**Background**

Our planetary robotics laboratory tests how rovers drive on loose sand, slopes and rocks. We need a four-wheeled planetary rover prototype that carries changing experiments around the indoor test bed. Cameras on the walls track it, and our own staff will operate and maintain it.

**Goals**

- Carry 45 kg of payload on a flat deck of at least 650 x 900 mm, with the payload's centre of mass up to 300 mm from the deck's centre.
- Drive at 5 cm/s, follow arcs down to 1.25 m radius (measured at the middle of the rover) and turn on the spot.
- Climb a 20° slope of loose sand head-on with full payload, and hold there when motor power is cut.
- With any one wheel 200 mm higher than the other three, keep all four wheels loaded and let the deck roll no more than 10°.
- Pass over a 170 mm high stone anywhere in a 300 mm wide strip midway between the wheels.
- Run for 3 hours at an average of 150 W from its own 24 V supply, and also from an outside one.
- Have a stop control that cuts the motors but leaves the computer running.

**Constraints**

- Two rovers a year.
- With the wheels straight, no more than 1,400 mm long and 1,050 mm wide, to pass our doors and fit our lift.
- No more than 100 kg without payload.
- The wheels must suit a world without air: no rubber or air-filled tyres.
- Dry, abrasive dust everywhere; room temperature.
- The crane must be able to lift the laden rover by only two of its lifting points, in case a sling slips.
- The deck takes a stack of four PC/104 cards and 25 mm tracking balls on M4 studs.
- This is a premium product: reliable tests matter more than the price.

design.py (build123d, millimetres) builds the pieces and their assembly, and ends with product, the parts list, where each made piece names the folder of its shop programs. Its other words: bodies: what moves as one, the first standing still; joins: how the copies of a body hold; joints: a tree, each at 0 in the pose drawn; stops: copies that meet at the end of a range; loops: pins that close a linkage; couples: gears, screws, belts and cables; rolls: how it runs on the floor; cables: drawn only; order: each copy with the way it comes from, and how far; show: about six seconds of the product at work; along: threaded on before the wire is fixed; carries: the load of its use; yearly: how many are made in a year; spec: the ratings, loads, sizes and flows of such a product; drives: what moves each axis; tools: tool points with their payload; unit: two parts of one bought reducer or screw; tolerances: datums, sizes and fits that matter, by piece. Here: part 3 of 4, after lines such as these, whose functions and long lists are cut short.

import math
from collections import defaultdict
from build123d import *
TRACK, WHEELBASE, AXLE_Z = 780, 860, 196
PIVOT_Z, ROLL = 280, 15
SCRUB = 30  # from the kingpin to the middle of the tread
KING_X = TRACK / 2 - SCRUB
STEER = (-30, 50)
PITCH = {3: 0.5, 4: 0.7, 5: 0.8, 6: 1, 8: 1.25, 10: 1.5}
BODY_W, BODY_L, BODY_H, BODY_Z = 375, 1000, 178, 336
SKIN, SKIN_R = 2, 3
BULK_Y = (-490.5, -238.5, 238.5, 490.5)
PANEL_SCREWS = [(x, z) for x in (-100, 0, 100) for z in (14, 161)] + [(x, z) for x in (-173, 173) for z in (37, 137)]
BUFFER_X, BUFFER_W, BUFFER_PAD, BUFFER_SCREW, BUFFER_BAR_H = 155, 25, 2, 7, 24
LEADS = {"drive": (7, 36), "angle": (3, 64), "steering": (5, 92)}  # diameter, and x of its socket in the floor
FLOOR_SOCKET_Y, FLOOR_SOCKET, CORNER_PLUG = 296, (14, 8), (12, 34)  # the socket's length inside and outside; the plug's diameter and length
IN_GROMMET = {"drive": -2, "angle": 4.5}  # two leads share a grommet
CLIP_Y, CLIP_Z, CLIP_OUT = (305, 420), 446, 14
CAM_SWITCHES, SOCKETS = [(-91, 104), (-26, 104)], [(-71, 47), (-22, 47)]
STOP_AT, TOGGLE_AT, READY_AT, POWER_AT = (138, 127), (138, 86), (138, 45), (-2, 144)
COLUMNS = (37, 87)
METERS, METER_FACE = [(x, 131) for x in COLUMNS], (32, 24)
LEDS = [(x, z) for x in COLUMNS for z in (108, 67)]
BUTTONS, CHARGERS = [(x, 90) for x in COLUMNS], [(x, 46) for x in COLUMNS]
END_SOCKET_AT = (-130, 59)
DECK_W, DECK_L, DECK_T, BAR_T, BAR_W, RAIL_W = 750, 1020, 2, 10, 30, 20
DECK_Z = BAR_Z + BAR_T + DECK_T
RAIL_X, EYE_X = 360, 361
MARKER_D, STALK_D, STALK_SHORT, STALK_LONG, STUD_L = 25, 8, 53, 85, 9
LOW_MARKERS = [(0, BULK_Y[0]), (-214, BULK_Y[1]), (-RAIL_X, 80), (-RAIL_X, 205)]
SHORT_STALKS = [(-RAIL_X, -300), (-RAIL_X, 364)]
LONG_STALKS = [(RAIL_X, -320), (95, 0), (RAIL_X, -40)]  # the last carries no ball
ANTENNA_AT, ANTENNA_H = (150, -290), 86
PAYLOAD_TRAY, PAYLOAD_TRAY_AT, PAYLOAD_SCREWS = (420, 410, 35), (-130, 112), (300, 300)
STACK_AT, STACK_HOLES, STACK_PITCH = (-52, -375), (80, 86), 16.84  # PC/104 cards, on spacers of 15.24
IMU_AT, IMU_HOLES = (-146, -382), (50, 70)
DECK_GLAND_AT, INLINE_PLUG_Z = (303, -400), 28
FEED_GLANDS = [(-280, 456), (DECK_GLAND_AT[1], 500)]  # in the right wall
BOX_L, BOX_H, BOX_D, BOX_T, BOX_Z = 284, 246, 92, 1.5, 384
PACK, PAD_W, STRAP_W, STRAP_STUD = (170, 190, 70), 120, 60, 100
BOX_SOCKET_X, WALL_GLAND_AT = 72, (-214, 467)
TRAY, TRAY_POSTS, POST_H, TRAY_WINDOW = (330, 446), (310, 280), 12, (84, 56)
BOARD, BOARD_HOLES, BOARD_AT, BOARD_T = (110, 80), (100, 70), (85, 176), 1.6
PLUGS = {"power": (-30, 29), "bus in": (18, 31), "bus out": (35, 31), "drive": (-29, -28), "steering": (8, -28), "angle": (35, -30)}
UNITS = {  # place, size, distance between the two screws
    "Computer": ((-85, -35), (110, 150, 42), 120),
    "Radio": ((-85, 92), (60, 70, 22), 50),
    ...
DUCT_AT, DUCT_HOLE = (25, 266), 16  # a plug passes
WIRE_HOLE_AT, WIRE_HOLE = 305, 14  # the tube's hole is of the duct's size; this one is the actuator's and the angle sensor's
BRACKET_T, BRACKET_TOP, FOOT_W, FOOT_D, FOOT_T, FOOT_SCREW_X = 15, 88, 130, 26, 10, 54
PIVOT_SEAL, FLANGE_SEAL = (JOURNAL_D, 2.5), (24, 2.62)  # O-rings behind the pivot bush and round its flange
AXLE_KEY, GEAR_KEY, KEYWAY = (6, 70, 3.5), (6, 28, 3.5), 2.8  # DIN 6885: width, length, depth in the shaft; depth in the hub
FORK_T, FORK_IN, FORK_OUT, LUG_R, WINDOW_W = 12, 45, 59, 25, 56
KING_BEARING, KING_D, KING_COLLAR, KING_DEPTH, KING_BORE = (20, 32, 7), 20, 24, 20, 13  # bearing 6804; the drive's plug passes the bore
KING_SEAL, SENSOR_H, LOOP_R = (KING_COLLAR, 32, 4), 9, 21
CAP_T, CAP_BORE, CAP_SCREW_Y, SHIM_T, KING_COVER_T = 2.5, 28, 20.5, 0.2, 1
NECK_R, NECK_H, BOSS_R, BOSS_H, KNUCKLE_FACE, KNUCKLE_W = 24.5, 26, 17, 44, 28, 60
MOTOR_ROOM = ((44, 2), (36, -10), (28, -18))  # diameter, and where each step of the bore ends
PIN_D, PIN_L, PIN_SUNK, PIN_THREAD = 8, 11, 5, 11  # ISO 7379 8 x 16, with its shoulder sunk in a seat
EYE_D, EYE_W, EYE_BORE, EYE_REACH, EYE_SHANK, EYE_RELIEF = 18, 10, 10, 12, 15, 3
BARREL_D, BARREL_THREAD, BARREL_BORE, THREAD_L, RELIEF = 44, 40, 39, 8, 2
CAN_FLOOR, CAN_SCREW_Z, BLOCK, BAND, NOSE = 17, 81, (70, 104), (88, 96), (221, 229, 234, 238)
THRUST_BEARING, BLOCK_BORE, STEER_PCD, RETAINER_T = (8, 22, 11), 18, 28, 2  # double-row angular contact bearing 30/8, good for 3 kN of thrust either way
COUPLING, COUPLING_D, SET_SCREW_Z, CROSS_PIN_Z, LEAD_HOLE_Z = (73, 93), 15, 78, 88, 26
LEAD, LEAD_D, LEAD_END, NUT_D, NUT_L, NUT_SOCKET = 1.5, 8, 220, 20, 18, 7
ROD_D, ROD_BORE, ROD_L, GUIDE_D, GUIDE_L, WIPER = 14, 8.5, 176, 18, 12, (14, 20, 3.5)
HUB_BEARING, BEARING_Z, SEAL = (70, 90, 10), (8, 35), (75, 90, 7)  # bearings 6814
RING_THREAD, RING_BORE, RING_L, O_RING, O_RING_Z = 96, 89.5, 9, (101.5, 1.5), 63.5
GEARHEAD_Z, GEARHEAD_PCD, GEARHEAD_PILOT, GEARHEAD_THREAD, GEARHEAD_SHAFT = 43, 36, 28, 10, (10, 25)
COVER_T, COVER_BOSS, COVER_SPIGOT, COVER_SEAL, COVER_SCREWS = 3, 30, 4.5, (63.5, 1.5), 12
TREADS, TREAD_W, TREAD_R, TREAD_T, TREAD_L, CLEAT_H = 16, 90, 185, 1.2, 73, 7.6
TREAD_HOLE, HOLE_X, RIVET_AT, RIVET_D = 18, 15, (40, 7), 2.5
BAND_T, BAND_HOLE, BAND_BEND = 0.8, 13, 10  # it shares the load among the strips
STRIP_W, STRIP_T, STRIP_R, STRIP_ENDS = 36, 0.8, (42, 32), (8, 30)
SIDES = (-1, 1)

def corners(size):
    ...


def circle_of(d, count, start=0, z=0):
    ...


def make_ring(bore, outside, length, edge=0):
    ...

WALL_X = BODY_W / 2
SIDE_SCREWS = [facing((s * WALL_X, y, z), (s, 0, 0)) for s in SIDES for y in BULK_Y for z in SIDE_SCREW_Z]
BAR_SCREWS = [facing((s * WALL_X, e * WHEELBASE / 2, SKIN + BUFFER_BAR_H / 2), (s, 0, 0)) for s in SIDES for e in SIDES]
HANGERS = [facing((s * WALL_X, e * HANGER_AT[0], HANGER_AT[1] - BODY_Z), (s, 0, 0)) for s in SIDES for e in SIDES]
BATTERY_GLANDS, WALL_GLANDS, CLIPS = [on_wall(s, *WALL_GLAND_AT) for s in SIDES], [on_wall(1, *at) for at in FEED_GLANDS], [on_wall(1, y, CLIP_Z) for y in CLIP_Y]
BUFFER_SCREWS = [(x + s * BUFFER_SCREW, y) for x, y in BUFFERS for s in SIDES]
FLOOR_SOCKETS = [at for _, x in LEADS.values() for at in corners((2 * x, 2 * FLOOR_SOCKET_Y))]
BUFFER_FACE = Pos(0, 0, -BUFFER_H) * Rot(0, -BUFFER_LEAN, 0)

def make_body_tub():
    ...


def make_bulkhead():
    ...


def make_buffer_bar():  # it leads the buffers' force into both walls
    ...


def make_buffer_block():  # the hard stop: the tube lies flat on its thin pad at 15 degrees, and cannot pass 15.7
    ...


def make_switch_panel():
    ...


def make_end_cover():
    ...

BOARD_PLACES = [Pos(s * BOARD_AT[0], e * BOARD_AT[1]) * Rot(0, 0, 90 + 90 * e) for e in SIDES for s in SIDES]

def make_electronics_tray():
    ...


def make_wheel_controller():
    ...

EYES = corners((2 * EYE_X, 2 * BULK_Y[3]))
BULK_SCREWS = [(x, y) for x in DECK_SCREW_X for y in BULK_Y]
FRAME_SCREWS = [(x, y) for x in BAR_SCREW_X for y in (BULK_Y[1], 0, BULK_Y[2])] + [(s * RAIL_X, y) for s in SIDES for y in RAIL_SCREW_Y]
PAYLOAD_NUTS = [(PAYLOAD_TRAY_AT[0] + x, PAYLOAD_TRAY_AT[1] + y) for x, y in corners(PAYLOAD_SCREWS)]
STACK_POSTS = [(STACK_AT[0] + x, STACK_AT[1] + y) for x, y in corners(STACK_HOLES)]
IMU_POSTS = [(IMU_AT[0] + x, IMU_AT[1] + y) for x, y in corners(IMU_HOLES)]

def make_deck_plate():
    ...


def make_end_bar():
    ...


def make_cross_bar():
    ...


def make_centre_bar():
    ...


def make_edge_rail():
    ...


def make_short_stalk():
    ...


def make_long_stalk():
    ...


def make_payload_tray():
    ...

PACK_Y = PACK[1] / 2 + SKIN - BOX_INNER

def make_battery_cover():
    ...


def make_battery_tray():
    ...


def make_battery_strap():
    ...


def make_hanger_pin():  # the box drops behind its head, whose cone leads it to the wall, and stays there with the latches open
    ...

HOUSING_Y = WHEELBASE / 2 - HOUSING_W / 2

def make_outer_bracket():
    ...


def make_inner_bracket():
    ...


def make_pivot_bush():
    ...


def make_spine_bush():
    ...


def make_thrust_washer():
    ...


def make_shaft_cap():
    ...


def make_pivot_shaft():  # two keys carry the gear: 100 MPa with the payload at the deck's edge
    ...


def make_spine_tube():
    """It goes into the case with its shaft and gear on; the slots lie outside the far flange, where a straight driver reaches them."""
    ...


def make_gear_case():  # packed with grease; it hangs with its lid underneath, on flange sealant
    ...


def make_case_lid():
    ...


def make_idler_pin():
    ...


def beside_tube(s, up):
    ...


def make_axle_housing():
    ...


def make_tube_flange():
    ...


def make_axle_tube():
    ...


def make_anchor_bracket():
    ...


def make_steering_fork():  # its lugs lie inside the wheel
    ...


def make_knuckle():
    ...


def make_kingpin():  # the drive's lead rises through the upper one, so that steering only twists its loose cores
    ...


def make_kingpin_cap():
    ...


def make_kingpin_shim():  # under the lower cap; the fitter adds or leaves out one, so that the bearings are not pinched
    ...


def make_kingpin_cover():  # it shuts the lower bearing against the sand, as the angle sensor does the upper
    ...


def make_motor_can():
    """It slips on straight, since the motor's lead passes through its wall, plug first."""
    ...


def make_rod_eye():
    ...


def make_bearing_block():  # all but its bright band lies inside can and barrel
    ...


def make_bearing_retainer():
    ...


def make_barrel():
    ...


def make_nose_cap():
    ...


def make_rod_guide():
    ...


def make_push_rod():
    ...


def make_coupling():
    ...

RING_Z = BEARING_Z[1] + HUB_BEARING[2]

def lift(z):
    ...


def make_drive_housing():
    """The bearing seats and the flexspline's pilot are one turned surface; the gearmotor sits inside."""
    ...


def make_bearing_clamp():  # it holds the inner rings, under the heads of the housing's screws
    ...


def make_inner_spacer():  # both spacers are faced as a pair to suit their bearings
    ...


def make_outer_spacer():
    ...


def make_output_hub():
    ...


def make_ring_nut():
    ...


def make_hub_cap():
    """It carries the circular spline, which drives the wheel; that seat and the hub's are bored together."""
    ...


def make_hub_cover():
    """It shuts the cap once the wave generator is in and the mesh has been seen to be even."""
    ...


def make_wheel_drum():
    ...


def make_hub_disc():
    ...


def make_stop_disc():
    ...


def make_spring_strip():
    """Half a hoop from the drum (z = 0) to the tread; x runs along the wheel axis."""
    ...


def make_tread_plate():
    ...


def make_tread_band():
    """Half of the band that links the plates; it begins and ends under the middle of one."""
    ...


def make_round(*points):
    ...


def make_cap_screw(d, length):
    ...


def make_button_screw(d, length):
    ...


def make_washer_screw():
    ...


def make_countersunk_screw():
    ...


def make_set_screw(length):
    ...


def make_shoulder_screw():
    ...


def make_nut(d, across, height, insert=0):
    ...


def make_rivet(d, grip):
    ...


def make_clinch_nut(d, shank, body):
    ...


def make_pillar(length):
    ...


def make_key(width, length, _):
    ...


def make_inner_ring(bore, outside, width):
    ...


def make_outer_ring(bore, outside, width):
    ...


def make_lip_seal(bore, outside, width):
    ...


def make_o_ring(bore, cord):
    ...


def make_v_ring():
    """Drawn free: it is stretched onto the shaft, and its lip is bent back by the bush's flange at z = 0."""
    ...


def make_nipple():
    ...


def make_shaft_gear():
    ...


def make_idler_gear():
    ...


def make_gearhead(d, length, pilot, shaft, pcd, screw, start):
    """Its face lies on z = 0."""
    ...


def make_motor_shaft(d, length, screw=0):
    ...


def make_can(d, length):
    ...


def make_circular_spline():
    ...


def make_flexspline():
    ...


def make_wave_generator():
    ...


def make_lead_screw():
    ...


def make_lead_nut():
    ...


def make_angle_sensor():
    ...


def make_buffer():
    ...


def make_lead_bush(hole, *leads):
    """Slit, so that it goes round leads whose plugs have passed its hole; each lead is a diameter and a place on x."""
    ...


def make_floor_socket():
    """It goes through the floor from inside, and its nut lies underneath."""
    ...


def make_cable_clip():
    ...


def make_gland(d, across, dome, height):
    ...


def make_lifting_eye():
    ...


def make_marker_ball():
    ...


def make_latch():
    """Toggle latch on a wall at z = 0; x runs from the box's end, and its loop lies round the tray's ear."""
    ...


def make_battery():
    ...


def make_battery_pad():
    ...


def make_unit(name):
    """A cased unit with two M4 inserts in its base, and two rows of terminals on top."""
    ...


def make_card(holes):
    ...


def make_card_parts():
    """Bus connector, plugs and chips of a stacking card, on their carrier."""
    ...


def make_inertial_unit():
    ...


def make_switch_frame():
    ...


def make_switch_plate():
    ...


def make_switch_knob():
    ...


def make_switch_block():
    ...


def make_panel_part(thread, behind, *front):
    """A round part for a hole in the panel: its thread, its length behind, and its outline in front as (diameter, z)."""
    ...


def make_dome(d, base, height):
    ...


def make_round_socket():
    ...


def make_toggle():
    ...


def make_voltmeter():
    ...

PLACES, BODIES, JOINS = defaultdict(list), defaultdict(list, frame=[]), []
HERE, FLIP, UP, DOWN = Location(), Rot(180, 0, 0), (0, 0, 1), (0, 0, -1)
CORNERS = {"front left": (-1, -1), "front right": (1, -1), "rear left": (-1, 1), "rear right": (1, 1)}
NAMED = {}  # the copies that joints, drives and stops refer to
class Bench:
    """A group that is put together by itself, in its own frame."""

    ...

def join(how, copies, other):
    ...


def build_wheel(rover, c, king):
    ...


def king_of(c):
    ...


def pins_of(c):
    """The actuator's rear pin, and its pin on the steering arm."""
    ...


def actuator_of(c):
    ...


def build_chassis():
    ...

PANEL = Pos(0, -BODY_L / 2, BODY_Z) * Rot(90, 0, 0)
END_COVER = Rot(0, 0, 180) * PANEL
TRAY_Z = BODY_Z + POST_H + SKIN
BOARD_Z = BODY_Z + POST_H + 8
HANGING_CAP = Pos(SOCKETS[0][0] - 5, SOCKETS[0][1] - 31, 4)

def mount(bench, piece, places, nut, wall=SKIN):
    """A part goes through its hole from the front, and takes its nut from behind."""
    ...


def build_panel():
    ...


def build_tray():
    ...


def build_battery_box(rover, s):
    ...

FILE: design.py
def build_deck():
    deck = Bench("deck", lift(DECK_Z))
    plate, = deck.fit("Deck plate")
    join("press", deck.fit("Clinch nut M5", [Pos(x, y, -DECK_T) * FLIP for x, y in PAYLOAD_NUTS]), plate)
    join("press", deck.fit("Standoff M3x8", [Pos(x, y, -DECK_T) for x, y in STACK_POSTS + IMU_POSTS], DOWN), plate)
    deck.fit("End bar", [Rot(0, 0, turn) * Pos(0, BULK_Y[0], -DECK_T) for turn in (0, 180)], DOWN)
    deck.fit("Cross bar", [Pos(0, y, -DECK_T) for y in BULK_Y[1:3]], DOWN)
    deck.fit("Centre bar", lift(-DECK_T), DOWN)
    deck.fit("Edge rail", [Pos(s * RAIL_X, 0, -DECK_T) for s in SIDES], DOWN)
    over_wheel = lambda y: abs(y) == WHEELBASE / 2  # these end flush, and the others stand out below
    deck.fit("Button screw M5x12, thread lock", [Pos(x, y) for x, y in FRAME_SCREWS if over_wheel(y)])
    deck.fit("Button screw M5x16, thread lock", [Pos(x, y) for x, y in FRAME_SCREWS if not over_wheel(y)])
    deck.fit("Lifting eye", [Pos(x, y) * Rot(0, 0, -55 if x < 0 < y else 0) for x, y in EYES])
    deck.fit("Nut M10, thread lock", [Pos(x, y, -DECK_T - BAR_T) * FLIP for x, y in EYES])
    mount(deck, "Cable gland", [DECK_GLAND_AT], "Gland nut", DECK_T)
    mount(deck, "Antenna", [ANTENNA_AT], "Thin nut M8", DECK_T)
    return deck


def build_payload(rover):
    top = Bench("payload", lift(DECK_Z))
    top.fit("Button screw M6x25", [Pos(x, y) for x, y in BULK_SCREWS])
    top.fit("Payload tray", Pos(*PAYLOAD_TRAY_AT))
    top.fit("Button screw M5x8, thread lock", [Pos(x, y, BOX_T) for x, y in PAYLOAD_NUTS])
    top.fit("Short stalk", [Pos(*at) for at in SHORT_STALKS])
    top.fit("Long stalk", [Pos(*at) for at in LONG_STALKS])
    tips = [Pos(*at, STALK_SHORT) for at in SHORT_STALKS] + [Pos(*at, STALK_LONG) for at in LONG_STALKS[:2]]
    top.fit("Marker ball", tips + [Pos(*at) for at in LOW_MARKERS])
    foot, pillar = 8 - DECK_T, STACK_PITCH - BOARD_T
    top.fit("Pillar", [Pos(x, y, foot) for x, y in STACK_POSTS])  # room for the lowest card's bus pins
    for level in range(4):
        z = foot + pillar + level * STACK_PITCH
        top.put([top.place("Payload card", Pos(*STACK_AT, z)), top.place("Payload card parts", Pos(*STACK_AT, z + BOARD_T))])
        top.fit("Pillar" if level < 3 else "Button screw M3x6, thread lock", [Pos(x, y, z + BOARD_T) for x, y in STACK_POSTS])
    for z in (foot, foot + pillar + BOARD_T, foot + 2 * pillar + BOARD_T):
        top.fit("Pillar", [Pos(x, y, z) for x, y in IMU_POSTS])
        if z == foot:
            top.put([top.place("Inertial unit card", Pos(*IMU_AT, z + pillar)), top.place("Inertial unit", Pos(*IMU_AT, z + pillar + BOARD_T))])
    top.fit("Interface card", Pos(*IMU_AT, z + pillar))
    top.fit("Button screw M3x6, thread lock", [Pos(x, y, z + pillar + BOARD_T) for x, y in IMU_POSTS])
    top.fit("Inline plug", Pos(*DECK_GLAND_AT, INLINE_PLUG_Z))
    rover.steps += top.steps


def build_rover():
    rover, floor = Bench("rover"), lift(BODY_Z)
    tub, = rover.fit("Body tub", floor)
    join("press", rover.fit("Standoff M4x12", [floor * Pos(x, y) for x, y in corners(TRAY_POSTS)], DOWN), tub)
    rover.fit("Bulkhead", [Pos(0, y, BODY_Z + SKIN) * Rot(90, 0, 0) for y in BULK_Y], (0, 1, 0), 200)
    rover.fit("Button screw M4x10, thread lock", [floor * at for at in SIDE_SCREWS])
    rover.fit("Buffer bar", [Pos(0, e * WHEELBASE / 2, BODY_Z + SKIN) * Rot(90, 0, 0) for e in SIDES], (0, 1, 0), 200)
    rover.fit("Button screw M5x16, thread lock", [floor * at for at in BAR_SCREWS])
    for c, (sx, sy) in CORNERS.items():
        buffer = rover.aside(f"{c} buffer", floor * Pos(sx * BUFFER_X, sy * WHEELBASE / 2) * Rot(0, 0, 90 - 90 * sx))
        block, = buffer.fit("Buffer block")
        NAMED[c, "buffer"], = buffer.fit("Buffer", BUFFER_FACE, DOWN)
        join("glue", [NAMED[c, "buffer"]], block)
        rover.take(buffer, DOWN)
    rover.fit("Cap screw M5x35", [floor * Pos(x, y, SKIN + BUFFER_BAR_H) for x, y in BUFFER_SCREWS], travel=200)
    sockets = [floor * Pos(*at) * FLIP for at in FLOOR_SOCKETS]
    rover.fit("Floor socket", sockets, DOWN)
    rover.fit("Thin nut M12", sockets)
    rover.fit("Cable clip", [floor * Pos(WALL_X - SKIN, y, CLIP_Z - BODY_Z) * Rot(0, -90, 0) for y in CLIP_Y])
    rover.fit("Button screw M4x8, thread lock", [floor * at for at in CLIPS])
    rover.fit("Hanger pin", [floor * at for at in HANGERS])
    rover.fit("Button screw M5x8, thread lock", [floor * at * lift(-SKIN) * FLIP for at in HANGERS], travel=20)
    mount(rover, "Cable gland", [floor * at for at in WALL_GLANDS], "Gland nut")
    mount(rover, "Battery gland", [floor * at for at in BATTERY_GLANDS], "Battery gland nut")
    rover.take(build_chassis(), DOWN, 200)
    rover.fit("Cap screw M8x25", [Pos(s * FOOT_SCREW_X, y, BODY_Z - FOOT_T) * FLIP for s in SIDES for y in BULK_Y], travel=200)
    rover.fit("Corner plug", [at * lift(FLOOR_SOCKET[1]) for at in sockets], travel=12)
    rover.take(build_tray(), travel=200)
    rover.fit("Button screw M4x8, thread lock", [Pos(x, y, TRAY_Z) for x, y in corners(TRAY_POSTS)], travel=200)
    rover.take(build_panel())
    end = Bench("end cover", END_COVER)
    end.fit("End cover")
    mount(end, "Metal socket", [END_SOCKET_AT], "Thin nut M12")
    rover.take(end)
    rover.fit("Button screw M4x10, thread lock", [face * Pos(x, z) for face in (PANEL, END_COVER) for x, z in PANEL_SCREWS])
    for s in SIDES:
        build_battery_box(rover, s)
    for c in CORNERS:
        build_wheel(rover, c, king_of(c))
    rover.take(build_deck())
    build_payload(rover)
    return rover.steps


ORDER = build_rover()


# Cables

def cable(d, finish, *points, reach=None):
    """Runs through the points with its corners rounded; a name among them says which body carries those that follow."""
    body, spots = "frame", []
    for point in points:
        if isinstance(point, str):
            body = point
        else:
            spots.append((body, point.position if isinstance(point, Location) else Vector(point)))
    legs = [b - a for (_, a), (_, b) in zip(spots, spots[1:])]
    room = [leg.length / (1 if k in (0, len(legs) - 1) else 2) for k, leg in enumerate(legs)]
    stations = [(*spots[0], legs[0])]
    for k, (body, spot) in enumerate(spots[1:-1]):
        cut = min(reach or 5 * d, room[k], room[k + 1])
        stations += [(body, spot - legs[k].normalized() * cut, legs[k]), (body, spot + legs[k + 1].normalized() * cut, legs[k + 1])]
    stations.append((*spots[-1], legs[-1]))
    kept = [now for now, then in zip(stations, stations[1:]) if (now[1] - then[1]).length > 2] + stations[-1:]
    return {"d": d, "finish": finish, "through": [[body, [round(v, 1) for v in at], [round(v, 3) for v in way.normalized()]] for body, at, way in kept]}


BLACK, RED, GREY, VIOLET, WHITE = "black rubber", "#b02a22 plastic", "grey plastic", "#5b4a9c plastic", "#e4e4de plastic"
LOOM_Z, LOOSE = 440, 200


def behind(at, depth, side=0):
    """The way out of a terminal at the back of a panel part."""
    return [PANEL * Pos(at[0] + side, at[1], -depth), PANEL * Pos(at[0] + side, at[1], -depth - 45)]


def terminal(name, column, row=-1, rise=0):
    """The way up from a terminal of a unit on the tray."""
    (x, y), (width, length, height), _ = UNITS[name]
    foot = Vector(x + 10 * (column - (width // 10 - 2) / 2), y + row * (length - 14) / 2, TRAY_Z + height)
    return [foot, Vector(foot.X, foot.Y, LOOM_Z + rise)]


def plug(c, name, z=LOOM_Z):
    foot = (BOARD_PLACES[list(CORNERS).index(c)] * Pos(*PLUGS[name], BOARD_Z + BOARD_T)).position
    return [foot, Vector(foot.X, foot.Y, z)]


def link(d, finish, start, end, *between):
    return cable(d, finish, *start, *between, *end[::-1])


def corner_cables(c):
    """Three leads from the controller to their sockets in the floor, and from the plugs under it to the corner."""
    (sx, sy), axle = CORNERS[c], f"{c.split()[0]} axle"
    spot = lambda x, y, z: Vector(sx * x, sy * y, z)
    tube = lambda s, up, y=0: spot(beside_tube(s, up)[0], WHEELBASE / 2 + y, beside_tube(s, up)[1] + PIVOT_Z)
    socket = lambda name, z: spot(LEADS[name][1], FLOOR_SOCKET_Y, z)
    drop = lambda name, low: [socket(name, BODY_Z - FLOOR_SOCKET[1] - CORNER_PLUG[1]), socket(name, low)]
    duct = lambda name, y: spot(DUCT_AT[0] + IN_GROMMET[name], y, DUCT_AT[1])
    rise = lambda name, up: tube(WIRE_HOLE_AT + IN_GROMMET[name], up)
    king = lambda x, z: spot(KING_X + x, WHEELBASE / 2, AXLE_Z + z)
    lead = lambda out: actuator_of(c) * Pos(-out, 0, LEAD_HOLE_Z)
    sensor = FORK_OUT + CAP_T + SENSOR_H
    return [
        *[link(d, GREY if name == "angle" else BLACK, plug(c, name, top), [socket(name, BODY_Z + SKIN + FLOOR_SOCKET[0]), socket(name, top)])
          for (name, (d, _)), top in zip(LEADS.items(), (410, 395, 425))],
        cable(LEADS["drive"][0], BLACK, *drop("drive", 262), axle, duct("drive", HOUSING_Y - 30), duct("drive", WHEELBASE / 2), tube(110, 0), tube(230, -8), rise("drive", -8), rise("drive", 74),
              king(0, sensor + 2 + LOOP_R), king(0, BOSS_H), f"{c} knuckle", king(0, MOTOR_ROOM[1][0] / 2 - 1), reach=LOOP_R + 0.5),
        cable(LEADS["angle"][0], GREY, *drop("angle", 280), spot(52, 345, 280), axle, duct("angle", HOUSING_Y - 18), duct("angle", WHEELBASE / 2 - 14), tube(110, 6, -14), tube(275, 10, -14),
              rise("angle", 10), rise("angle", 64), king(-11.5, sensor + 12), king(-11.5, sensor), reach=12),
        cable(LEADS["steering"][0], BLACK, *drop("steering", 268), spot(102, 344, 260), f"{c} actuator", lead(42), lead(12), reach=22),
        link(5, RED, terminal("Contactor", (1 + sx) // 2, sy, 12), plug(c, "power", LOOM_Z + 12)),
    ]


def battery_cables(s):
    """Pack, socket, jumper, gland and ideal diode; then, from the pack's side of it, through its own fuse to the pack's charging socket, lamps, test button and meter. Each lead has plus and minus."""
    column, x, gland_z = (s + 1) // 2, s * (WALL_X + BOX_SOCKET_X), WALL_GLAND_AT[1]
    end, top, diode = -BOX_L / 2, BOX_Z + PACK_Y + PACK[1] / 2, terminal("Ideal diodes", 1 + s, -1, -30)
    chain = [(CHARGERS[column], 18), (LEDS[2 * column + 1], 16), (BUTTONS[column], 18), (LEDS[2 * column], 16), (METERS[column], 30)]
    return [
        cable(7, RED, (x - s * 50, -75, top), (x - s * 50, -75, top + 24), (x, -100, top + 24), (x, -100, BOX_Z), (x, end + 20, BOX_Z)),
        cable(7, BLACK, (x, end - 35, BOX_Z), (x + s * 4, end - 64, BOX_Z), (x + s * 12, WALL_GLAND_AT[0], gland_z),
              (s * (WALL_X - 42), WALL_GLAND_AT[0], gland_z), (s * (WALL_X - 42), diode[1].Y, diode[1].Z), *diode[::-1], reach=30),
        link(6, RED, terminal("Ideal diodes", 1 + s, 1, 60), terminal("Fuse holder", 1 + column, -1, 60)),
        link(3, RED, terminal("Fuse holder", 1 + column, 1, 42), behind(*chain[0], -3), (145 + 4 * s, -150, 482), (COLUMNS[column], -300, 400)),
        *[link(2.5, RED, behind(*a, 2), behind(*b, -2)) for a, b in zip(chain, chain[1:])],
    ]

def body_cables():
    strip, past = lambda k, row=-1, rise=0: terminal("Terminal strip", k, row, rise), lambda x, z: [(x, -300, z)]
    front, rear = ("front left", "front right"), ("rear right", "rear left")
    bus = [terminal("Computer", 0), *[plug(c, way) for c in front + rear for way in ("bus in", "bus out")]]
    socket = END_COVER * Pos(*END_SOCKET_AT, -18)
    return [
        link(7, BLACK, behind(SOCKETS[1], 20), terminal("Fuse holder", 0), *past(-10, 410)),
        link(7, BLACK, terminal("Fuse holder", 0, 1, 20), behind(CAM_SWITCHES[0], 58, 0), (50, -64, 460), *past(-70, 452)),
        link(7, RED, terminal("Ideal diodes", 1, 1, 52), terminal("Fuse holder", 3, 1, 52)),
        link(7, RED, terminal("Fuse holder", 3, -1, 34), behind(CAM_SWITCHES[0], 58, 16), *past(48, 474)),
        link(7, RED, behind((CAM_SWITCHES[0][0], CAM_SWITCHES[0][1] - 12), 58), strip(11, -1, 35), *past(-60, 428), (60, -120, 475)),
        link(7, RED, strip(0, -1, 30), terminal("Contactor", 3, 1, 30)),
        link(4, RED, strip(2), terminal("Converter 12 V", 2, 1)),
        link(4, BLACK, terminal("Converter 12 V", 0), terminal("Computer", 9)),
        link(3, BLACK, terminal("Converter 5 V", 0, 1, -12), terminal("Radio", 4, -1, -12)),
        link(3, BLACK, [(*ANTENNA_AT, DECK_Z - 10), (*ANTENNA_AT, 470)], terminal("Radio", 2, -1, 30), (-40, -200, 470)),
        link(3, GREY, terminal("Computer", 2, 1, -10), terminal("Radio", 0, 1, -10)),
        link(3, GREY, strip(4, -1, 38), behind(CAM_SWITCHES[1], 58, -8), *past(-20, 478)),
        link(3, GREY, behind(CAM_SWITCHES[1], 58, 8), behind(STOP_AT, 42, -5)),
        link(3, GREY, behind(STOP_AT, 42, 5), behind(TOGGLE_AT, 22, 2)),
        link(3, GREY, behind(TOGGLE_AT, 22, -2), terminal("Contactor", 2), *past(110, 430)),
        link(3, GREY, terminal("Contactor", 3, -1, 44), strip(7, -1, 44)),
        *[link(2, colour, behind(READY_AT, 38, 4 * s), terminal("Contactor", column), *past(120 + 4 * s, 420)) for s, colour, column in ((-1, RED, 4), (1, BLACK, 5))],
        *[link(2, colour, behind(POWER_AT, 24, 3 * s), strip(column, -1, 40), *past(3 * s, 480)) for s, colour, column in ((-1, RED, 5), (1, BLACK, 6))],
        link(6, WHITE, behind(SOCKETS[0], 20), strip(1, 1, 18), *past(-45, 455)),
        link(6, WHITE, [socket, socket * lift(-27)], strip(9, 1), *[(WALL_X - SKIN - CLIP_OUT, y, CLIP_Z) for y in (CLIP_Y[1] + 35, CLIP_Y[0] - 25)], (145, 250, CLIP_Z)),
        *[link(4, VIOLET, start, end) for start, end in zip(bus[::2], bus[1::2])],
    ]


def deck_cables():
    """The pale feed from the panel, and the long leads of the payload, which lie in loose coils on the deck."""
    card = lambda level, y, side=1: Vector(STACK_AT[0] + side * 41.5, STACK_AT[1] + y, DECK_Z + 27 + level * STACK_PITCH)
    out = lambda level, y, side=1: [card(level, y, side), card(level, y, side) + Vector(side * 30, 0, 0)]
    gland = lambda z: Vector(*DECK_GLAND_AT, DECK_Z + z)
    feed, eye = PANEL * Pos(*SOCKETS[0], 39), Vector(EYE_X, BULK_Y[0], DECK_Z + 26)
    unit = lambda y, z: Vector(IMU_AT[0], IMU_AT[1] + y, DECK_Z + z)
    (pale, violet), rest = FEED_GLANDS, DECK_Z + 4
    return [
        cable(6, WHITE, feed, feed * lift(22), (-26, -566, 402), (58, -556, 456), (144, -546, 503), (215, -536, 538), (290, -528, 557), eye + Vector(-4, -34, 0), eye + Vector(0, 26, -4),
              (DECK_W / 2 + 16, -440, DECK_Z + 8), (412, -370, 516), (410, -300, 492), (362, -262, 463), (305, -268, 450), (WALL_X + 50, *pale), (WALL_X - 25, *pale),
              (WALL_X - 60, BULK_Y[1], pale[1]), *terminal("Converter 5 V", 3)[::-1], reach=LOOSE),
        cable(5, VIOLET, *out(2, 8), (51, -385, 586), (100, -400, 574), (135, -410, 545), (190, -410, 578), (255, -402, 616), gland(78), gland(violet[1] - DECK_Z),
              (WALL_X - 32, *violet), (WALL_X - 40, -350, 470), *terminal("Converter 5 V", 0)[::-1], reach=26),
        cable(6, BLACK, *out(1, 18), (90, -350, 556), (184, -360, 572), (243, -368, 586), (285, -370, 608), (340, -372, 604), (356, -376, 556), (320, -380, rest), (200, -372, rest + 6), (90, -362, rest), *out(0, 18)[::-1], reach=LOOSE),
        cable(6, BLACK, *out(1, -18), (70, -420, 546), (150, -428, 566), (225, -426, 580), (284, -424, 574), (278, -428, rest + 4), (170, -430, rest + 12), (70, -424, rest + 2), *out(0, -6)[::-1], reach=LOOSE),
        cable(4, VIOLET, *out(3, 0), (55, -372, 574), (110, -378, 566), (160, -386, 556), (240, -390, 570), (246, -394, rest + 4), (160, -398, rest + 16), (80, -404, 552), *out(1, -4)[::-1], reach=LOOSE),
        cable(4, VIOLET, *out(2, -14), (45, -432, 566), (90, -444, 566), (130, -448, 548), (205, -446, 564), (211, -440, rest + 2), (120, -416, rest + 4), (50, -396, 546), *out(0, 6)[::-1], reach=LOOSE),
        cable(3, BLACK, *out(2, 20), (40, -340, 592), (75, -330, 570), (124, -322, 552), (104, -330, rest), (40, -345, 548), *out(1, 8)[::-1], reach=LOOSE),
        cable(3, WHITE, unit(-34, 36), unit(-64, 36), (-190, -446, 574), (-214, -420, 556), (-200, -440, rest), (-140, -452, rest + 6), (-118, -430, 552), *[card(1, -8, -1) + Vector(dx, 0, 0) for dx in (-16, 0)], reach=LOOSE),
        cable(2, WHITE, unit(-20, 55), unit(-20, 86), (-186, -410, 596), (-196, -424, 560), (-160, -440, 548), (-110, -436, 584), *[card(3, -8, -1) + Vector(dx, 0, 0) for dx in (-16, 0)], reach=LOOSE),
        cable(2, RED, unit(10, 55), unit(10, 78), (-112, -376, 600), *[card(2, 4, -1) + Vector(dx, 0, 0) for dx in (-14, 0)], reach=LOOSE),
        cable(1.5, BLACK, PANEL * HANGING_CAP * lift(15), PANEL * HANGING_CAP * lift(24), PANEL * Pos(SOCKETS[0][0] - 16, SOCKETS[0][1] - 14, 18), PANEL * Pos(SOCKETS[0][0] - 14, SOCKETS[0][1], 2), reach=LOOSE),
        cable(1.5, BLACK, *[PANEL * Pos(SOCKETS[1][0] + x, SOCKETS[1][1] + y, z) for x, y, z in ((0, 0, 18), (0, 0, 28), (10, -20, 24), (4, -56, 14), (-26, -56, 10), (-24, -14, 6), (-14, -4, 2))], reach=LOOSE),
    ]


CABLES = [*[lead for c in CORNERS for lead in corner_cables(c)], *[lead for s in SIDES for lead in battery_cables(s)], *body_cables(), *deck_cables()]


def copies(piece, shape):
    return [at * shape for at in PLACES[piece]]


def made(folder, material, finish, **more):
    return {"folder": folder, "material": material, "finish": finish, **more}


def bought(name, finish=None, grams=None, **more):
    return {key: value for key, value in {"bought": name, "finish": finish, "grams": grams, **more}.items() if value}


def thread(male, d, pitch, start, end, at=(0, 0)):
    return {"male": male, "d": d, "pitch": pitch, "from": [*at, start], "to": [*at, end]}


def inserts(places, d, end):
    return [thread(False, d, PITCH[d], 0, end, (at.position.X, at.position.Y)) for at in places]


def unit_inserts(name):
    return inserts([Pos(0, s * UNITS[name][2] / 2) for s in SIDES], 4, 8)


def held(size, *seats):
    """Round seats, as (diameter, z), that are turned closer than usual."""
    return {"features": [{"at": [d / 2, 0, z], "size": size} for d, z in seats]}


def hinge(name, on, moves, at, axis, **more):
    return {"name": name, "type": "hinge", "on": on, "moves": moves, "at": list(at), "axis": list(axis), **more}


def corner_joints(c):
    (sx, sy), (rear, front), axle = CORNERS[c], pins_of(c), f"{c.split()[0]} axle"
    king, along = king_of(c).position, (front - rear).normalized()
    return [
        hinge(f"{c} steering", axle, f"{c} knuckle", king, (0, 0, sx * sy), range=list(STEER)),
        hinge(f"{c} wheel", f"{c} knuckle", f"{c} wheel", king + Vector(sx * SCRUB, 0, 0), (1, 0, 0)),
        hinge(f"{c} rotor", f"{c} knuckle", f"{c} rotor", king + Vector(sx * SCRUB, 0, 0), (1, 0, 0)),
        hinge(f"{c} swivel", axle, f"{c} actuator", rear, UP),
        {"name": f"{c} rod", "type": "slide", "on": f"{c} actuator", "moves": f"{c} rod", "at": list(front), "axis": list(along)},
        hinge(f"{c} screw", f"{c} actuator", f"{c} screw", rear, along),
    ]


def all_corners(joint, value):
    return {f"{c} {joint}": value for c in CORNERS}


DRIVE_MOTOR = "brushless motor 24 V 50 W with 18:1 planetary head, 1.1 N m at its shaft, brake 1.8 N m there, 500-line encoder"
STEER_MOTOR = "brushless motor 24 V 20 W with 23:1 planetary head, 0.55 N m at its shaft, with encoder"
REDUCER = "strain wave gear set, size 25, 100:1, short cup, with Oldham coupling"
LEAD_SCREW = "lead screw Tr8x1.5 with bronze nut"
SCREW_BEARING = "double-row angular contact ball bearing 30/8-2RS 8 x 22 x 11"
CAM_SWITCH = "rotary cam switch 48 mm, 32 A"
STOP_BUTTON = "emergency stop button 40 mm, 2 NC, 24 V 6 A"

if __name__ == "__main__":
    assembly = Compound(children=[
        *copies("Body tub", make_body_tub()),  # Body tub
        *copies("Bulkhead", make_bulkhead()),  # Bulkhead
        *copies("Buffer bar", make_buffer_bar()),  # Buffer bar
        *copies("Buffer block", make_buffer_block()),  # Buffer block
        *copies("Switch panel", make_switch_panel()),  # Switch panel
        *copies("End cover", make_end_cover()),  # End cover
        *copies("Electronics tray", make_electronics_tray()),  # Electronics tray
        *copies("Wheel controller", make_wheel_controller()),  # Wheel controller
        *copies("Deck plate", make_deck_plate()),  # Deck plate
        *copies("End bar", make_end_bar()),  # End bar
        *copies("Cross bar", make_cross_bar()),  # Cross bar
        *copies("Centre bar", make_centre_bar()),  # Centre bar
        *copies("Edge rail", make_edge_rail()),  # Edge rail
        *copies("Short stalk", make_short_stalk()),  # Short stalk
        *copies("Long stalk", make_long_stalk()),  # Long stalk
        *copies("Payload tray", make_payload_tray()),  # Payload tray
        *copies("Battery cover", make_battery_cover()),  # Battery cover
        *copies("Battery tray", make_battery_tray()),  # Battery tray
        *copies("Battery strap", make_battery_strap()),  # Battery strap
        *copies("Hanger pin", make_hanger_pin()),  # Hanger pin
        *copies("Outer bracket", make_outer_bracket()),  # Outer bracket
        *copies("Inner bracket", make_inner_bracket()),  # Inner bracket
        *copies("Pivot bush", make_pivot_bush()),  # Pivot bush
        *copies("Spine bush", make_spine_bush()),  # Spine bush
        *copies("Thrust washer", make_thrust_washer()),  # Thrust washer
        *copies("Shaft cap", make_shaft_cap()),  # Shaft cap
        *copies("Pivot shaft", make_pivot_shaft()),  # Pivot shaft
        *copies("Spine tube", make_spine_tube()),  # Spine tube
        *copies("Gear case", make_gear_case()),  # Gear case
        *copies("Case lid", make_case_lid()),  # Case lid
        *copies("Idler pin", make_idler_pin()),  # Idler pin
        *copies("Axle housing", make_axle_housing()),  # Axle housing
        *copies("Tube flange", make_tube_flange()),  # Tube flange
        *copies("Axle tube", make_axle_tube()),  # Axle tube
        *copies("Anchor bracket", make_anchor_bracket()),  # Anchor bracket
        *copies("Steering fork", make_steering_fork()),  # Steering fork
        *copies("Knuckle", make_knuckle()),  # Knuckle
        *copies("Kingpin", make_kingpin()),  # Kingpin
        *copies("Kingpin cap", make_kingpin_cap()),  # Kingpin cap
        *copies("Kingpin shim", make_kingpin_shim()),  # Kingpin shim
        *copies("Kingpin cover", make_kingpin_cover()),  # Kingpin cover
        *copies("Motor can", make_motor_can()),  # Motor can
        *copies("Bearing block", make_bearing_block()),  # Bearing block
        *copies("Bearing retainer", make_bearing_retainer()),  # Bearing retainer
        *copies("Barrel", make_barrel()),  # Barrel
        *copies("Nose cap", make_nose_cap()),  # Nose cap
        *copies("Rod guide", make_rod_guide()),  # Rod guide
        *copies("Push rod", make_push_rod()),  # Push rod
        *copies("Rod eye, thread lock", make_rod_eye()),  # Rod eye, thread lock
        *copies("Coupling", make_coupling()),  # Coupling
        *copies("Drive housing", make_drive_housing()),  # Drive housing
        *copies("Bearing clamp", make_bearing_clamp()),  # Bearing clamp
        *copies("Inner spacer", make_inner_spacer()),  # Inner spacer
        *copies("Outer spacer", make_outer_spacer()),  # Outer spacer
        *copies("Output hub", make_output_hub()),  # Output hub
        *copies("Ring nut, thread lock", make_ring_nut()),  # Ring nut, thread lock
        *copies("Hub cap", make_hub_cap()),  # Hub cap
        *copies("Hub cover", make_hub_cover()),  # Hub cover
        *copies("Wheel drum", make_wheel_drum()),  # Wheel drum
        *copies("Hub disc", make_hub_disc()),  # Hub disc
        *copies("Stop disc", make_stop_disc()),  # Stop disc
        *copies("Spring strip", make_spring_strip()),  # Spring strip
        *copies("Tread plate", make_tread_plate()),  # Tread plate
        *copies("Tread band", make_tread_band()),  # Tread band
        *copies("Drive gearhead", make_gearhead(42, 42, GEARHEAD_PILOT - 0.02, GEARHEAD_SHAFT[0], GEARHEAD_PCD, 4, 0)),  # Drive gearhead
        *copies("Drive motor", make_can(43, 26)),  # Drive motor
        *copies("Drive brake", make_can(34, 14)),  # Drive brake
        *copies("Drive encoder", make_can(26, 8)),  # Drive encoder
        *copies("Drive motor shaft", make_motor_shaft(*GEARHEAD_SHAFT, 4)),  # Drive motor shaft
        *copies("Circular spline", make_circular_spline()),  # Circular spline
        *copies("Flexspline", make_flexspline()),  # Flexspline
        *copies("Wave generator", make_wave_generator()),  # Wave generator
        *copies("Wheel bearing inner ring", make_inner_ring(*HUB_BEARING)),  # Wheel bearing inner ring
        *copies("Wheel bearing outer ring", make_outer_ring(*HUB_BEARING)),  # Wheel bearing outer ring
        *copies("Lip seal", make_lip_seal(*SEAL)),  # Lip seal
        *copies("Cap seal", make_o_ring(*O_RING)),  # Cap seal
        *copies("Cover seal", make_o_ring(*COVER_SEAL)),  # Cover seal
        *copies("Pivot seal", make_o_ring(*PIVOT_SEAL)),  # Pivot seal
        *copies("Flange seal", make_o_ring(*FLANGE_SEAL)),  # Flange seal
        *copies("V-ring", make_v_ring()),  # V-ring
        *copies("Kingpin seal", make_lip_seal(*KING_SEAL)),  # Kingpin seal
        *copies("Kingpin bearing inner ring", make_inner_ring(*KING_BEARING)),  # Kingpin bearing inner ring
        *copies("Kingpin bearing outer ring", make_outer_ring(*KING_BEARING)),  # Kingpin bearing outer ring
        *copies("Angle magnet", make_ring(14, 19, 2)),  # Angle magnet
        *copies("Angle sensor", make_angle_sensor()),  # Angle sensor
        *copies("Steering gearhead", make_gearhead(36, 28, THRUST_BEARING[1] - 0.02, 8, STEER_PCD, 3, 45)),  # Steering gearhead
        *copies("Steering motor", make_can(32, 15)),  # Steering motor
        *copies("Steering encoder", make_can(24, 7)),  # Steering encoder
        *copies("Steering motor shaft", make_motor_shaft(8, 13)),  # Steering motor shaft
        *copies("Screw bearing inner ring", make_inner_ring(*THRUST_BEARING)),  # Screw bearing inner ring
        *copies("Screw bearing outer ring", make_outer_ring(*THRUST_BEARING)),  # Screw bearing outer ring
        *copies("Lead screw", make_lead_screw()),  # Lead screw
        *copies("Lead nut, thread lock", make_lead_nut()),  # Lead nut, thread lock
        *copies("Rod wiper", make_lip_seal(*WIPER)),  # Rod wiper
        *copies("Eye bush", make_ring(PIN_D, EYE_BORE, EYE_W)),  # Eye bush
        *copies("Shoulder screw, thread lock", make_shoulder_screw()),  # Shoulder screw, thread lock
        *copies("Cross pin", make_round((0, 0), (3, 0, 0.3), (3, 14, 0.3), (0, 14))),  # Cross pin
        *copies("Spine dowel", make_round((0, 0), (6, 0, 0.6), (6, 16, 0.6), (0, 16))),  # Spine dowel
        *copies("Grease nipple", make_nipple()),  # Grease nipple
        *copies("Shaft gear", make_shaft_gear()),  # Shaft gear
        *copies("Idler gear", make_idler_gear()),  # Idler gear
        *copies("Axle key", make_key(*AXLE_KEY)),  # Axle key
        *copies("Gear key", make_key(*GEAR_KEY)),  # Gear key
        *copies("Buffer", make_buffer()),  # Buffer
        *copies("Floor socket", make_floor_socket()),  # Floor socket
        *copies("Corner plug", make_panel_part(9, 7, (CORNER_PLUG[0], 0), (CORNER_PLUG[0], CORNER_PLUG[1] - 10), (9, CORNER_PLUG[1]), (0, CORNER_PLUG[1]))),  # Corner plug
        *copies("Cable clip", make_cable_clip()),  # Cable clip
        *copies("Inline plug", make_ring(5, 12, 22, 1.5)),  # Inline plug
        *copies("Lead bush", make_lead_bush(WIRE_HOLE, (LEADS["steering"][0], 0))),  # Lead bush
        *copies("Motor lead bush", make_lead_bush(WIRE_HOLE, (LEADS["drive"][0], 0))),  # Motor lead bush
        *copies("Duct bush", make_lead_bush(DUCT_HOLE, *[(LEADS[name][0], x) for name, x in IN_GROMMET.items()])),  # Duct bush
        *copies("Antenna", make_panel_part(8, 10, (12, 0), (12, 6), (8, 10), (8, 48), (4.5, 54), (3.5, ANTENNA_H, 0.8), (0, ANTENNA_H))),  # Antenna
        *copies("Cable gland", make_gland(12, 15, 16.7, 22)),  # Cable gland
        *copies("Gland nut", make_nut(12, 17, 5)),  # Gland nut
        *copies("Battery gland", make_gland(16, 19, 21.2, 25)),  # Battery gland
        *copies("Battery gland nut", make_nut(16, 22, 5)),  # Battery gland nut
        *copies("Lifting eye", make_lifting_eye()),  # Lifting eye
        *copies("Marker ball", make_marker_ball()),  # Marker ball
        *copies("Toggle latch", make_latch()),  # Toggle latch
        *copies("Battery", make_battery()),  # Battery
        *copies("Battery pad", make_battery_pad()),  # Battery pad
        *copies("Battery plug", make_panel_part(14, 9, (21, 0), (21, 18), (12, 30), (0, 30))),  # Battery plug
        *copies("Battery socket", make_panel_part(18, 20, (24, 0), (24, 2), (21, 5), (14, 5), (14, -5), (0, -5))),  # Battery socket
        *copies("Computer", make_unit("Computer")),  # Computer
        *copies("Radio", make_unit("Radio")),  # Radio
        *copies("Contactor", make_unit("Contactor")),  # Contactor
        *copies("Fuse holder", make_unit("Fuse holder")),  # Fuse holder
        *copies("Ideal diodes", make_unit("Ideal diodes")),  # Ideal diodes
        *copies("Converter 12 V", make_unit("Converter 12 V")),  # Converter 12 V
        *copies("Converter 5 V", make_unit("Converter 5 V")),  # Converter 5 V
        *copies("Terminal strip", make_unit("Terminal strip")),  # Terminal strip
        *copies("Payload card", make_card(STACK_HOLES)),  # Payload card
        *copies("Payload card parts", make_card_parts()),  # Payload card parts
        *copies("Inertial unit card", make_card(IMU_HOLES)),  # Inertial unit card
        *copies("Inertial unit", make_inertial_unit()),  # Inertial unit
        *copies("Interface card", make_card(IMU_HOLES)),  # Interface card
        *copies("Pillar", make_pillar(STACK_PITCH - BOARD_T)),  # Pillar
        *copies("Switch frame", make_switch_frame()),  # Switch frame
        *copies("Switch plate", make_switch_plate()),  # Switch plate
        *copies("Switch knob", make_switch_knob()),  # Switch knob
        *copies("Switch contacts", make_switch_block()),  # Switch contacts
        *copies("Stop button", make_panel_part(22, 42, (29, 0), (29, 9, 1), (20, 9), (20, 18), (0, 18))),  # Stop button
        *copies("Stop button head", make_dome(40, 7, 14)),  # Stop button head
        *copies("Ready lamp", make_panel_part(22, 38, (29, 0), (29, 5), (25, 6), (22, 12), (12, 14), (0, 14))),  # Ready lamp
        *copies("Power lamp", make_panel_part(12, 24, (16, 0), (16, 3), (12, 7), (6, 9), (0, 9))),  # Power lamp
        *copies("Indicator", make_panel_part(8, 16, (10, 0), (9, 3), (5, 3), (4, 5), (0, 5.5))),  # Indicator
        *copies("Charge indicator", make_panel_part(8, 16, (10, 0), (9, 3), (5, 3), (4, 5), (0, 5.5))),  # Charge indicator
        *copies("Test button", make_panel_part(8, 18, (10, 0), (10, 2), (5, 2), (5, 7, 0.5), (0, 7))),  # Test button
        *copies("Toggle switch", make_toggle()),  # Toggle switch
        *copies("Voltmeter", make_voltmeter()),  # Voltmeter
        *copies("Panel socket", make_round_socket()),  # Panel socket
        *copies("Supply socket", make_round_socket()),  # Supply socket
        *copies("Panel plug", make_round((0, 0), (19.8, 0), (19.8, 9.2), (26, 9.2), (26, 0), (30, 0), (30, 14, 1), (21, 14), (19, 30), (11, 36), (0, 36))),  # Panel plug
        *copies("Socket cap", make_round((0, 9.2), (26, 9.2), (26, 0), (30, 0), (30, 14, 1), (23, 14), (23, 12), (5, 12), (5, 15), (0, 15))),  # Socket cap
        *copies("Metal socket", make_panel_part(12, 18, (19, 0), (19, 2), (16, 5), (9, 5), (9, -5), (0, -5))),  # Metal socket
        *copies("Ring nut M22", make_ring(22, 29, 6, 0.5)),  # Ring nut M22
        *copies("Thin nut M18", make_nut(18, 24, 4)),  # Thin nut M18
        *copies("Thin nut M12", make_nut(12, 18, 6)),  # Thin nut M12
        *copies("Thin nut M8", make_nut(8, 13, 4)),  # Thin nut M8
        *copies("Nut M10, thread lock", make_nut(10, 16, 8.4)),  # Nut M10, thread lock
        *copies("Lock nut M5", make_nut(5, 8, 4.7, 1.5)),  # Lock nut M5
        *copies("Shaft screw, thread lock", make_cap_screw(6, 16)),  # Shaft screw, thread lock
        *copies("Level screw", make_washer_screw()),  # Level screw
        *copies("Clinch nut M4", make_clinch_nut(4, 5.4, 7.9)),  # Clinch nut M4
        *copies("Clinch nut M5", make_clinch_nut(5, 6.4, 8.7)),  # Clinch nut M5
        *copies("Standoff M3x8", make_ring(3, 4.2, 8)),  # Standoff M3x8
        *copies("Standoff M4x12", make_ring(4, 7.1, POST_H)),  # Standoff M4x12
        *copies("Stud M5x12", make_round((0, 0), (5, 0), (5, 12, 0.5), (0, 12))),  # Stud M5x12
        *copies("Set screw M4x4, thread lock", make_set_screw(4)),  # Set screw M4x4, thread lock
        *copies("Tread rivet", make_rivet(RIVET_D, TREAD_T + BAND_T + STRIP_T)),  # Tread rivet
        *copies("Latch rivet", make_rivet(3, SKIN + 1.5)),  # Latch rivet
        *copies("Strip screw, thread lock", make_button_screw(5, 8)),  # Strip screw, thread lock
        *copies("Countersunk screw M4x10", make_countersunk_screw()),  # Countersunk screw M4x10
        *copies("Button screw M3x6, thread lock", make_button_screw(3, 6)),  # Button screw M3x6, thread lock
        *copies("Button screw M4x8, thread lock", make_button_screw(4, 8)),  # Button screw M4x8, thread lock
        *copies("Button screw M4x10, thread lock", make_button_screw(4, 10)),  # Button screw M4x10, thread lock
        *copies("Button screw M5x8, thread lock", make_button_screw(5, 8)),  # Button screw M5x8, thread lock
        *copies("Button screw M5x12, thread lock", make_button_screw(5, 12)),  # Button screw M5x12, thread lock
        *copies("Button screw M5x16, thread lock", make_button_screw(5, 16)),  # Button screw M5x16, thread lock
        *copies("Button screw M6x25", make_button_screw(6, 25)),  # Button screw M6x25
        *copies("Cap screw M3x45", make_cap_screw(3, 45)),  # Cap screw M3x45
        *copies("Cap screw M4x8, thread lock", make_cap_screw(4, 8)),  # Cap screw M4x8, thread lock
        *copies("Cap screw M4x12", make_cap_screw(4, 12)),  # Cap screw M4x12
        *copies("Cap screw M4x14", make_cap_screw(4, 14)),  # Cap screw M4x14
        *copies("Cap screw M5x35", make_cap_screw(5, 35)),  # Cap screw M5x35
        *copies("Cap screw M5x60", make_cap_screw(5, 60)),  # Cap screw M5x60
        *copies("Cap screw M6x16", make_cap_screw(6, 16)),  # Cap screw M6x16
        *copies("Cap screw M6x20", make_cap_screw(6, 20)),  # Cap screw M6x20
        *copies("Cap screw M6x25", make_cap_screw(6, 25)),  # Cap screw M6x25
        *copies("Cap screw M8x20", make_cap_screw(8, 20)),  # Cap screw M8x20
        *copies("Cap screw M8x25", make_cap_screw(8, 25)),  # Cap screw M8x25
    ])

product = {
    "name": "Four-wheeled lunar rover breadboard",
    "yearly": 2,
    "pieces": {
        "Body tub": made("body_tub", "aluminium 5052-H32", "#8f9392 paint"),
        "Bulkhead": made("bulkhead", "aluminium 6061-T6", "aluminium"),
        "Buffer bar": made("buffer_bar", "aluminium 6061-T6", "aluminium"),
        "Buffer block": made("buffer_block", "aluminium 6061-T6", "black paint"),
        "Switch panel": made("switch_panel", "aluminium 5052-H32", "#b9b9bd paint"),
        "End cover": made("end_cover", "aluminium 5052-H32", "#b9b9bd paint"),
        "Electronics tray": made("electronics_tray", "aluminium 5052-H32", "aluminium"),
        "Wheel controller": made("wheel_controller", "FR4", "green plastic"),
        "Deck plate": made("deck_plate", "aluminium 5052-H32", "#8c9aa5 paint"),
        "End bar": made("end_bar", "aluminium 7075-T6", "aluminium"),
        "Cross bar": made("cross_bar", "aluminium 6061-T6", "aluminium"),
        "Centre bar": made("centre_bar", "aluminium 6061-T6", "aluminium"),
        "Edge rail": made("edge_rail", "aluminium 6061-T6", "aluminium"),
        "Short stalk": made("short_stalk", "aluminium 7075-T6", "black paint", threads=[thread(True, 5, 0.8, -STUD_L, -1.5)]),
        "Long stalk": made("long_stalk", "aluminium 7075-T6", "black paint", threads=[thread(True, 5, 0.8, -STUD_L, -1.5)]),
        "Payload tray": made("payload_tray", "aluminium 5052-H32", "#3a3d40 paint"),
        "Battery cover": made("battery_cover", "aluminium 5052-H32", "aluminium"),
        "Battery tray": made("battery_tray", "aluminium 5052-H32", "aluminium"),
        "Battery strap": made("battery_strap", "aluminium 5052-H32", "aluminium"),
        "Hanger pin": made("hanger_pin", "stainless steel 303", "stainless steel"),
        "Outer bracket": made("outer_bracket", "aluminium 6061-T6", "aluminium"),
        "Inner bracket": made("inner_bracket", "aluminium 6061-T6", "aluminium"),
        "Pivot bush": made("pivot_bush", "phosphor bronze", "bronze"),
        "Spine bush": made("spine_bush", "phosphor bronze", "bronze"),
        "Thrust washer": made("thrust_washer", "phosphor bronze", "bronze"),
        "Shaft cap": made("shaft_cap", "stainless steel 304", "stainless steel"),
        "Pivot shaft": made("pivot_shaft", "alloy steel 42CrMo4", "steel"),  # the bar comes quenched and tempered
        "Spine tube": made("spine_tube", "aluminium 6061-T6", "aluminium"),
        "Gear case": made("gear_case", "aluminium 6061-T6", "aluminium"),
        "Case lid": made("case_lid", "aluminium 5052-H32", "aluminium"),
        "Idler pin": made("idler_pin", "alloy steel 42CrMo4", "steel"),  # the bar comes quenched and tempered
        "Axle housing": made("axle_housing", "aluminium 6061-T6", "aluminium"),
        "Tube flange": made("tube_flange", "aluminium 6061-T6", "aluminium"),
        "Axle tube": made("axle_tube", "aluminium 6061-T6", "aluminium"),
        "Anchor bracket": made("anchor_bracket", "aluminium 6061-T6", "aluminium"),
        "Steering fork": made("steering_fork", "aluminium 7075-T6", "aluminium"),
        "Knuckle": made("knuckle", "aluminium 7075-T6", "aluminium"),
        "Kingpin": made("kingpin", "alloy steel 42CrMo4", "steel"),  # the bar comes quenched and tempered
        "Kingpin cap": made("kingpin_cap", "stainless steel 304", "stainless steel"),
        "Kingpin shim": made("kingpin_shim", "stainless steel 304", "stainless steel"),
        "Kingpin cover": made("kingpin_cover", "stainless steel 304", "stainless steel"),
        "Motor can": made("motor_can", "aluminium 6061-T6", "black paint"),
        "Bearing block": made("bearing_block", "aluminium 6061-T6", "aluminium", threads=[thread(True, BARREL_THREAD, 1, BLOCK[1], BAND[1] + RELIEF)]),
        "Bearing retainer": made("bearing_retainer", "stainless steel 304", "stainless steel"),
        "Barrel": made("barrel", "aluminium 6061-T6", "black paint", threads=[thread(False, BARREL_THREAD, 1, BAND[1], BLOCK[1] + 1), thread(False, BARREL_THREAD, 1, NOSE[1], NOSE[0] - 1)]),
        "Nose cap": made("nose_cap", "aluminium 6061-T6", "aluminium", threads=[thread(True, BARREL_THREAD, 1, NOSE[0], NOSE[1] - RELIEF)]),
        "Rod guide": made("rod_guide", "phosphor bronze", "bronze"),
        "Push rod": made("push_rod", "stainless steel 304", "stainless steel"),
        "Rod eye, thread lock": made("rod_eye", "stainless steel 303", "stainless steel", threads=[thread(True, 10, 1.5, EYE_REACH + EYE_RELIEF, EYE_REACH + EYE_SHANK)]),
        "Coupling": made("coupling", "stainless steel 303", "stainless steel"),
        "Drive housing": made("drive_housing", "aluminium 7075-T6", "aluminium"),
        "Bearing clamp": made("bearing_clamp", "stainless steel 304", "stainless steel"),
        "Inner spacer": made("inner_spacer", "aluminium 6061-T6", "aluminium"),
        "Outer spacer": made("outer_spacer", "aluminium 6061-T6", "aluminium"),
        "Output hub": made("output_hub", "aluminium 6061-T6", "aluminium", threads=[thread(False, RING_THREAD, 1, RING_Z + RING_L + 1, RING_Z - 0.5)]),
        "Ring nut, thread lock": made("ring_nut", "aluminium 7075-T6", "aluminium", threads=[thread(True, RING_THREAD, 1, 1, RING_L - 3)]),
        "Hub cap": made("hub_cap", "aluminium 6061-T6", "aluminium"),
        "Hub cover": made("hub_cover", "aluminium 6061-T6", "aluminium"),
        "Wheel drum": made("wheel_drum", "aluminium 6061-T6", "aluminium"),
        "Hub disc": made("hub_disc", "aluminium 6061-T6", "aluminium"),
        "Stop disc": made("stop_disc", "aluminium 5052-H32", "aluminium"),
        "Spring strip": made("spring_strip", "stainless spring steel 301", "stainless steel", flexible=True),  # drawn unloaded
        "Tread plate": made("tread_plate", "stainless steel 304", "stainless steel"),  # the sheet is quarter hard
        "Tread band": made("tread_band", "stainless spring steel 301", "stainless steel", flexible=True),
        "Drive gearhead": bought(DRIVE_MOTOR, "steel", 260, threads=inserts(circle_of(GEARHEAD_PCD, 4), 4, -GEARHEAD_THREAD)),
        "Drive motor": bought(DRIVE_MOTOR, "black paint", 140),
        "Drive brake": bought(DRIVE_MOTOR, "blackened steel", 60),
        "Drive encoder": bought(DRIVE_MOTOR, "black plastic", 10),
        "Drive motor shaft": bought(DRIVE_MOTOR, "steel", 20, threads=[thread(False, 4, 0.7, GEARHEAD_SHAFT[1], GEARHEAD_SHAFT[1] - 9)]),  # the head's output shaft; the motor's own rotor turns 18 times as fast
        "Circular spline": bought(REDUCER, "steel", 125),
        "Flexspline": bought(REDUCER, "steel", 45),
        "Wave generator": bought(REDUCER, "steel", 80),
        "Wheel bearing inner ring": bought("ball bearing 6814-2RS 70 x 90 x 10", "steel", 55),
        "Wheel bearing outer ring": bought("ball bearing 6814-2RS 70 x 90 x 10", "steel", 80),
        "Lip seal": bought("shaft seal 75 x 90 x 7", "black rubber", 18, material="rubber NBR"),
        "Cap seal": bought("ORING 101.5x1.5"),
        "Cover seal": bought("ORING 63.5x1.5"),
        "Pivot seal": bought("ORING 15x2.5"),
        "Flange seal": bought("ORING 24x2.62"),
        "V-ring": bought("V-ring seal V-22A", "black rubber", 2, material="rubber NBR"),
        "Kingpin seal": bought("shaft seal 24 x 32 x 4", "black rubber", 3, material="rubber NBR"),
        "Kingpin bearing inner ring": bought("ball bearing 6804-2RS 20 x 32 x 7", "steel", 7),
        "Kingpin bearing outer ring": bought("ball bearing 6804-2RS 20 x 32 x 7", "steel", 11),
        "Angle magnet": bought("ring magnet 19 x 14 x 2, diametric", "steel", 2),
        "Angle sensor": bought("magnetic absolute angle encoder 5 V, 12 bit, hollow, with lead and plug", "aluminium", 20),
        "Steering gearhead": bought(STEER_MOTOR, "steel", 130, threads=inserts(circle_of(STEER_PCD, 4, 45), 3, -GEARHEAD_THREAD)),
        "Steering motor": bought(STEER_MOTOR, "black paint", 57),
        "Steering encoder": bought(STEER_MOTOR, "black plastic", 8),
        "Steering motor shaft": bought(STEER_MOTOR, "steel", 10),  # the head's output shaft; the motor's own rotor turns 23 times as fast
        "Screw bearing inner ring": bought(SCREW_BEARING, "steel", 7),
        "Screw bearing outer ring": bought(SCREW_BEARING, "steel", 13),
        "Lead screw": bought(LEAD_SCREW, "stainless steel", 48),  # its seller turns the journal, the collar and the nut's socket to order
        "Lead nut, thread lock": bought(LEAD_SCREW, "bronze", 36, threads=[thread(False, ROD_D, 1, NUT_SOCKET, 0)]),
        "Rod wiper": bought("rod wiper 14 x 20 x 3.5", "black rubber", 1, material="rubber NBR"),
        "Eye bush": bought("plain bush 8 x 10 x 10, PTFE lined", "steel", 2),
        "Shoulder screw, thread lock": bought("shoulder screw ISO 7379 8 x 16, M6", "blackened steel", 14, threads=[thread(True, 6, 1, -PIN_L - PIN_SUNK, -PIN_L - PIN_SUNK - PIN_THREAD)]),
        "Cross pin": bought("ISO2338 3x14"),
        "Spine dowel": bought("ISO2338 6x16"),
        "Grease nipple": bought("grease nipple DIN 71412 A, M6", "zinc steel", 2, threads=[thread(True, 6, 1, 0, -5.5)]),
        "Shaft gear": bought("mitre gear m2.5, 20 teeth, hardened, 18 mm bore with two keyways", "steel", 265),
        "Idler gear": bought("mitre gear m2.5, 20 teeth, hardened, 16 mm bushed bore", "steel", 270),
        "Axle key": bought("parallel key DIN 6885 A 6 x 6 x 70", "steel", 19),
        "Gear key": bought("parallel key DIN 6885 A 6 x 6 x 28", "steel", 8),
        "Buffer": bought("self-adhesive rubber pad 25 x 25 x 2, 80 Shore A", "black rubber", 2, material="rubber NBR"),
        "Floor socket": bought("round panel socket M12, 14 poles, 3 A, in three keyings", "chrome", 10, threads=[thread(True, 12, 1, -SKIN, FLOOR_SOCKET[1]), thread(False, 9, 0.75, FLOOR_SOCKET[1], 0)]),
        "Corner plug": bought("round cable plug 12 mm, 14 poles, 3 A, in three keyings, screw-locked", "black plastic", 9, threads=[thread(True, 9, 0.75, 0, -7)]),
        "Cable clip": bought("cable clip for 6 mm, with M4 insert", "black plastic", 3, threads=[thread(False, 4, 0.7, 0, 8)]),
        "Inline plug": bought("inline cable coupling 12 x 22", "#d9d2b4 plastic", 4),
        "Lead bush": bought("slit grommet for a 14 mm hole and a 5 mm cable", "black rubber", 1, material="rubber EPDM"),
        "Motor lead bush": bought("slit grommet for a 14 mm hole and a 7 mm cable", "black rubber", 1, material="rubber EPDM"),
        "Duct bush": bought("slit two-cable grommet for a 16 mm hole", "black rubber", 1.3, material="rubber EPDM"),
        "Antenna": bought("flexible whip antenna 2.4 GHz for an 8 mm hole, with coaxial lead", "#b4b0c0 plastic", 12, threads=[thread(True, 8, 0.75, 0, -10)]),  # passive: the radio feeds it through its lead
        "Cable gland": bought("GLAND M12"),
        "Gland nut": bought("gland lock nut M12x1.5", "grey plastic", 1, threads=[thread(False, 12, 1.5, 0, 5)]),
        "Battery gland": bought("GLAND M16"),
        "Battery gland nut": bought("gland lock nut M16x1.5", "grey plastic", 2, threads=[thread(False, 16, 1.5, 0, 5)]),
        "Lifting eye": bought("lifting eye bolt M10", "zinc steel", 120, threads=[thread(True, 10, 1.5, 0, -22)]),
        "Marker ball": bought("reflective marker ball 25 mm on an M4 stud", "#d6d8da plastic", 8, threads=[thread(True, 4, 0.7, 0, -STUD_L)]),
        "Toggle latch": bought("toggle latch with wire loop, 57 mm", "stainless steel", 22),
        "Battery": bought("NiMH battery 24 V 13 Ah with thermistor and 30 A fuse", "#c9a53a plastic", 4700),
        "Battery pad": bought("self-adhesive foam block 120 x 60, 70 thick, squeezed to 49", "black plastic", 20, material="foam"),
        "Battery plug": bought("cable plug, 4 poles, 35 A, keyed", "chrome", 38, threads=[thread(True, 14, 1, 0, -9)]),
        "Battery socket": bought("metal panel socket, 4 poles, 35 A, keyed", "chrome", 30, threads=[thread(True, 18, 1, 0, -14), thread(False, 14, 1, 5, -5)]),
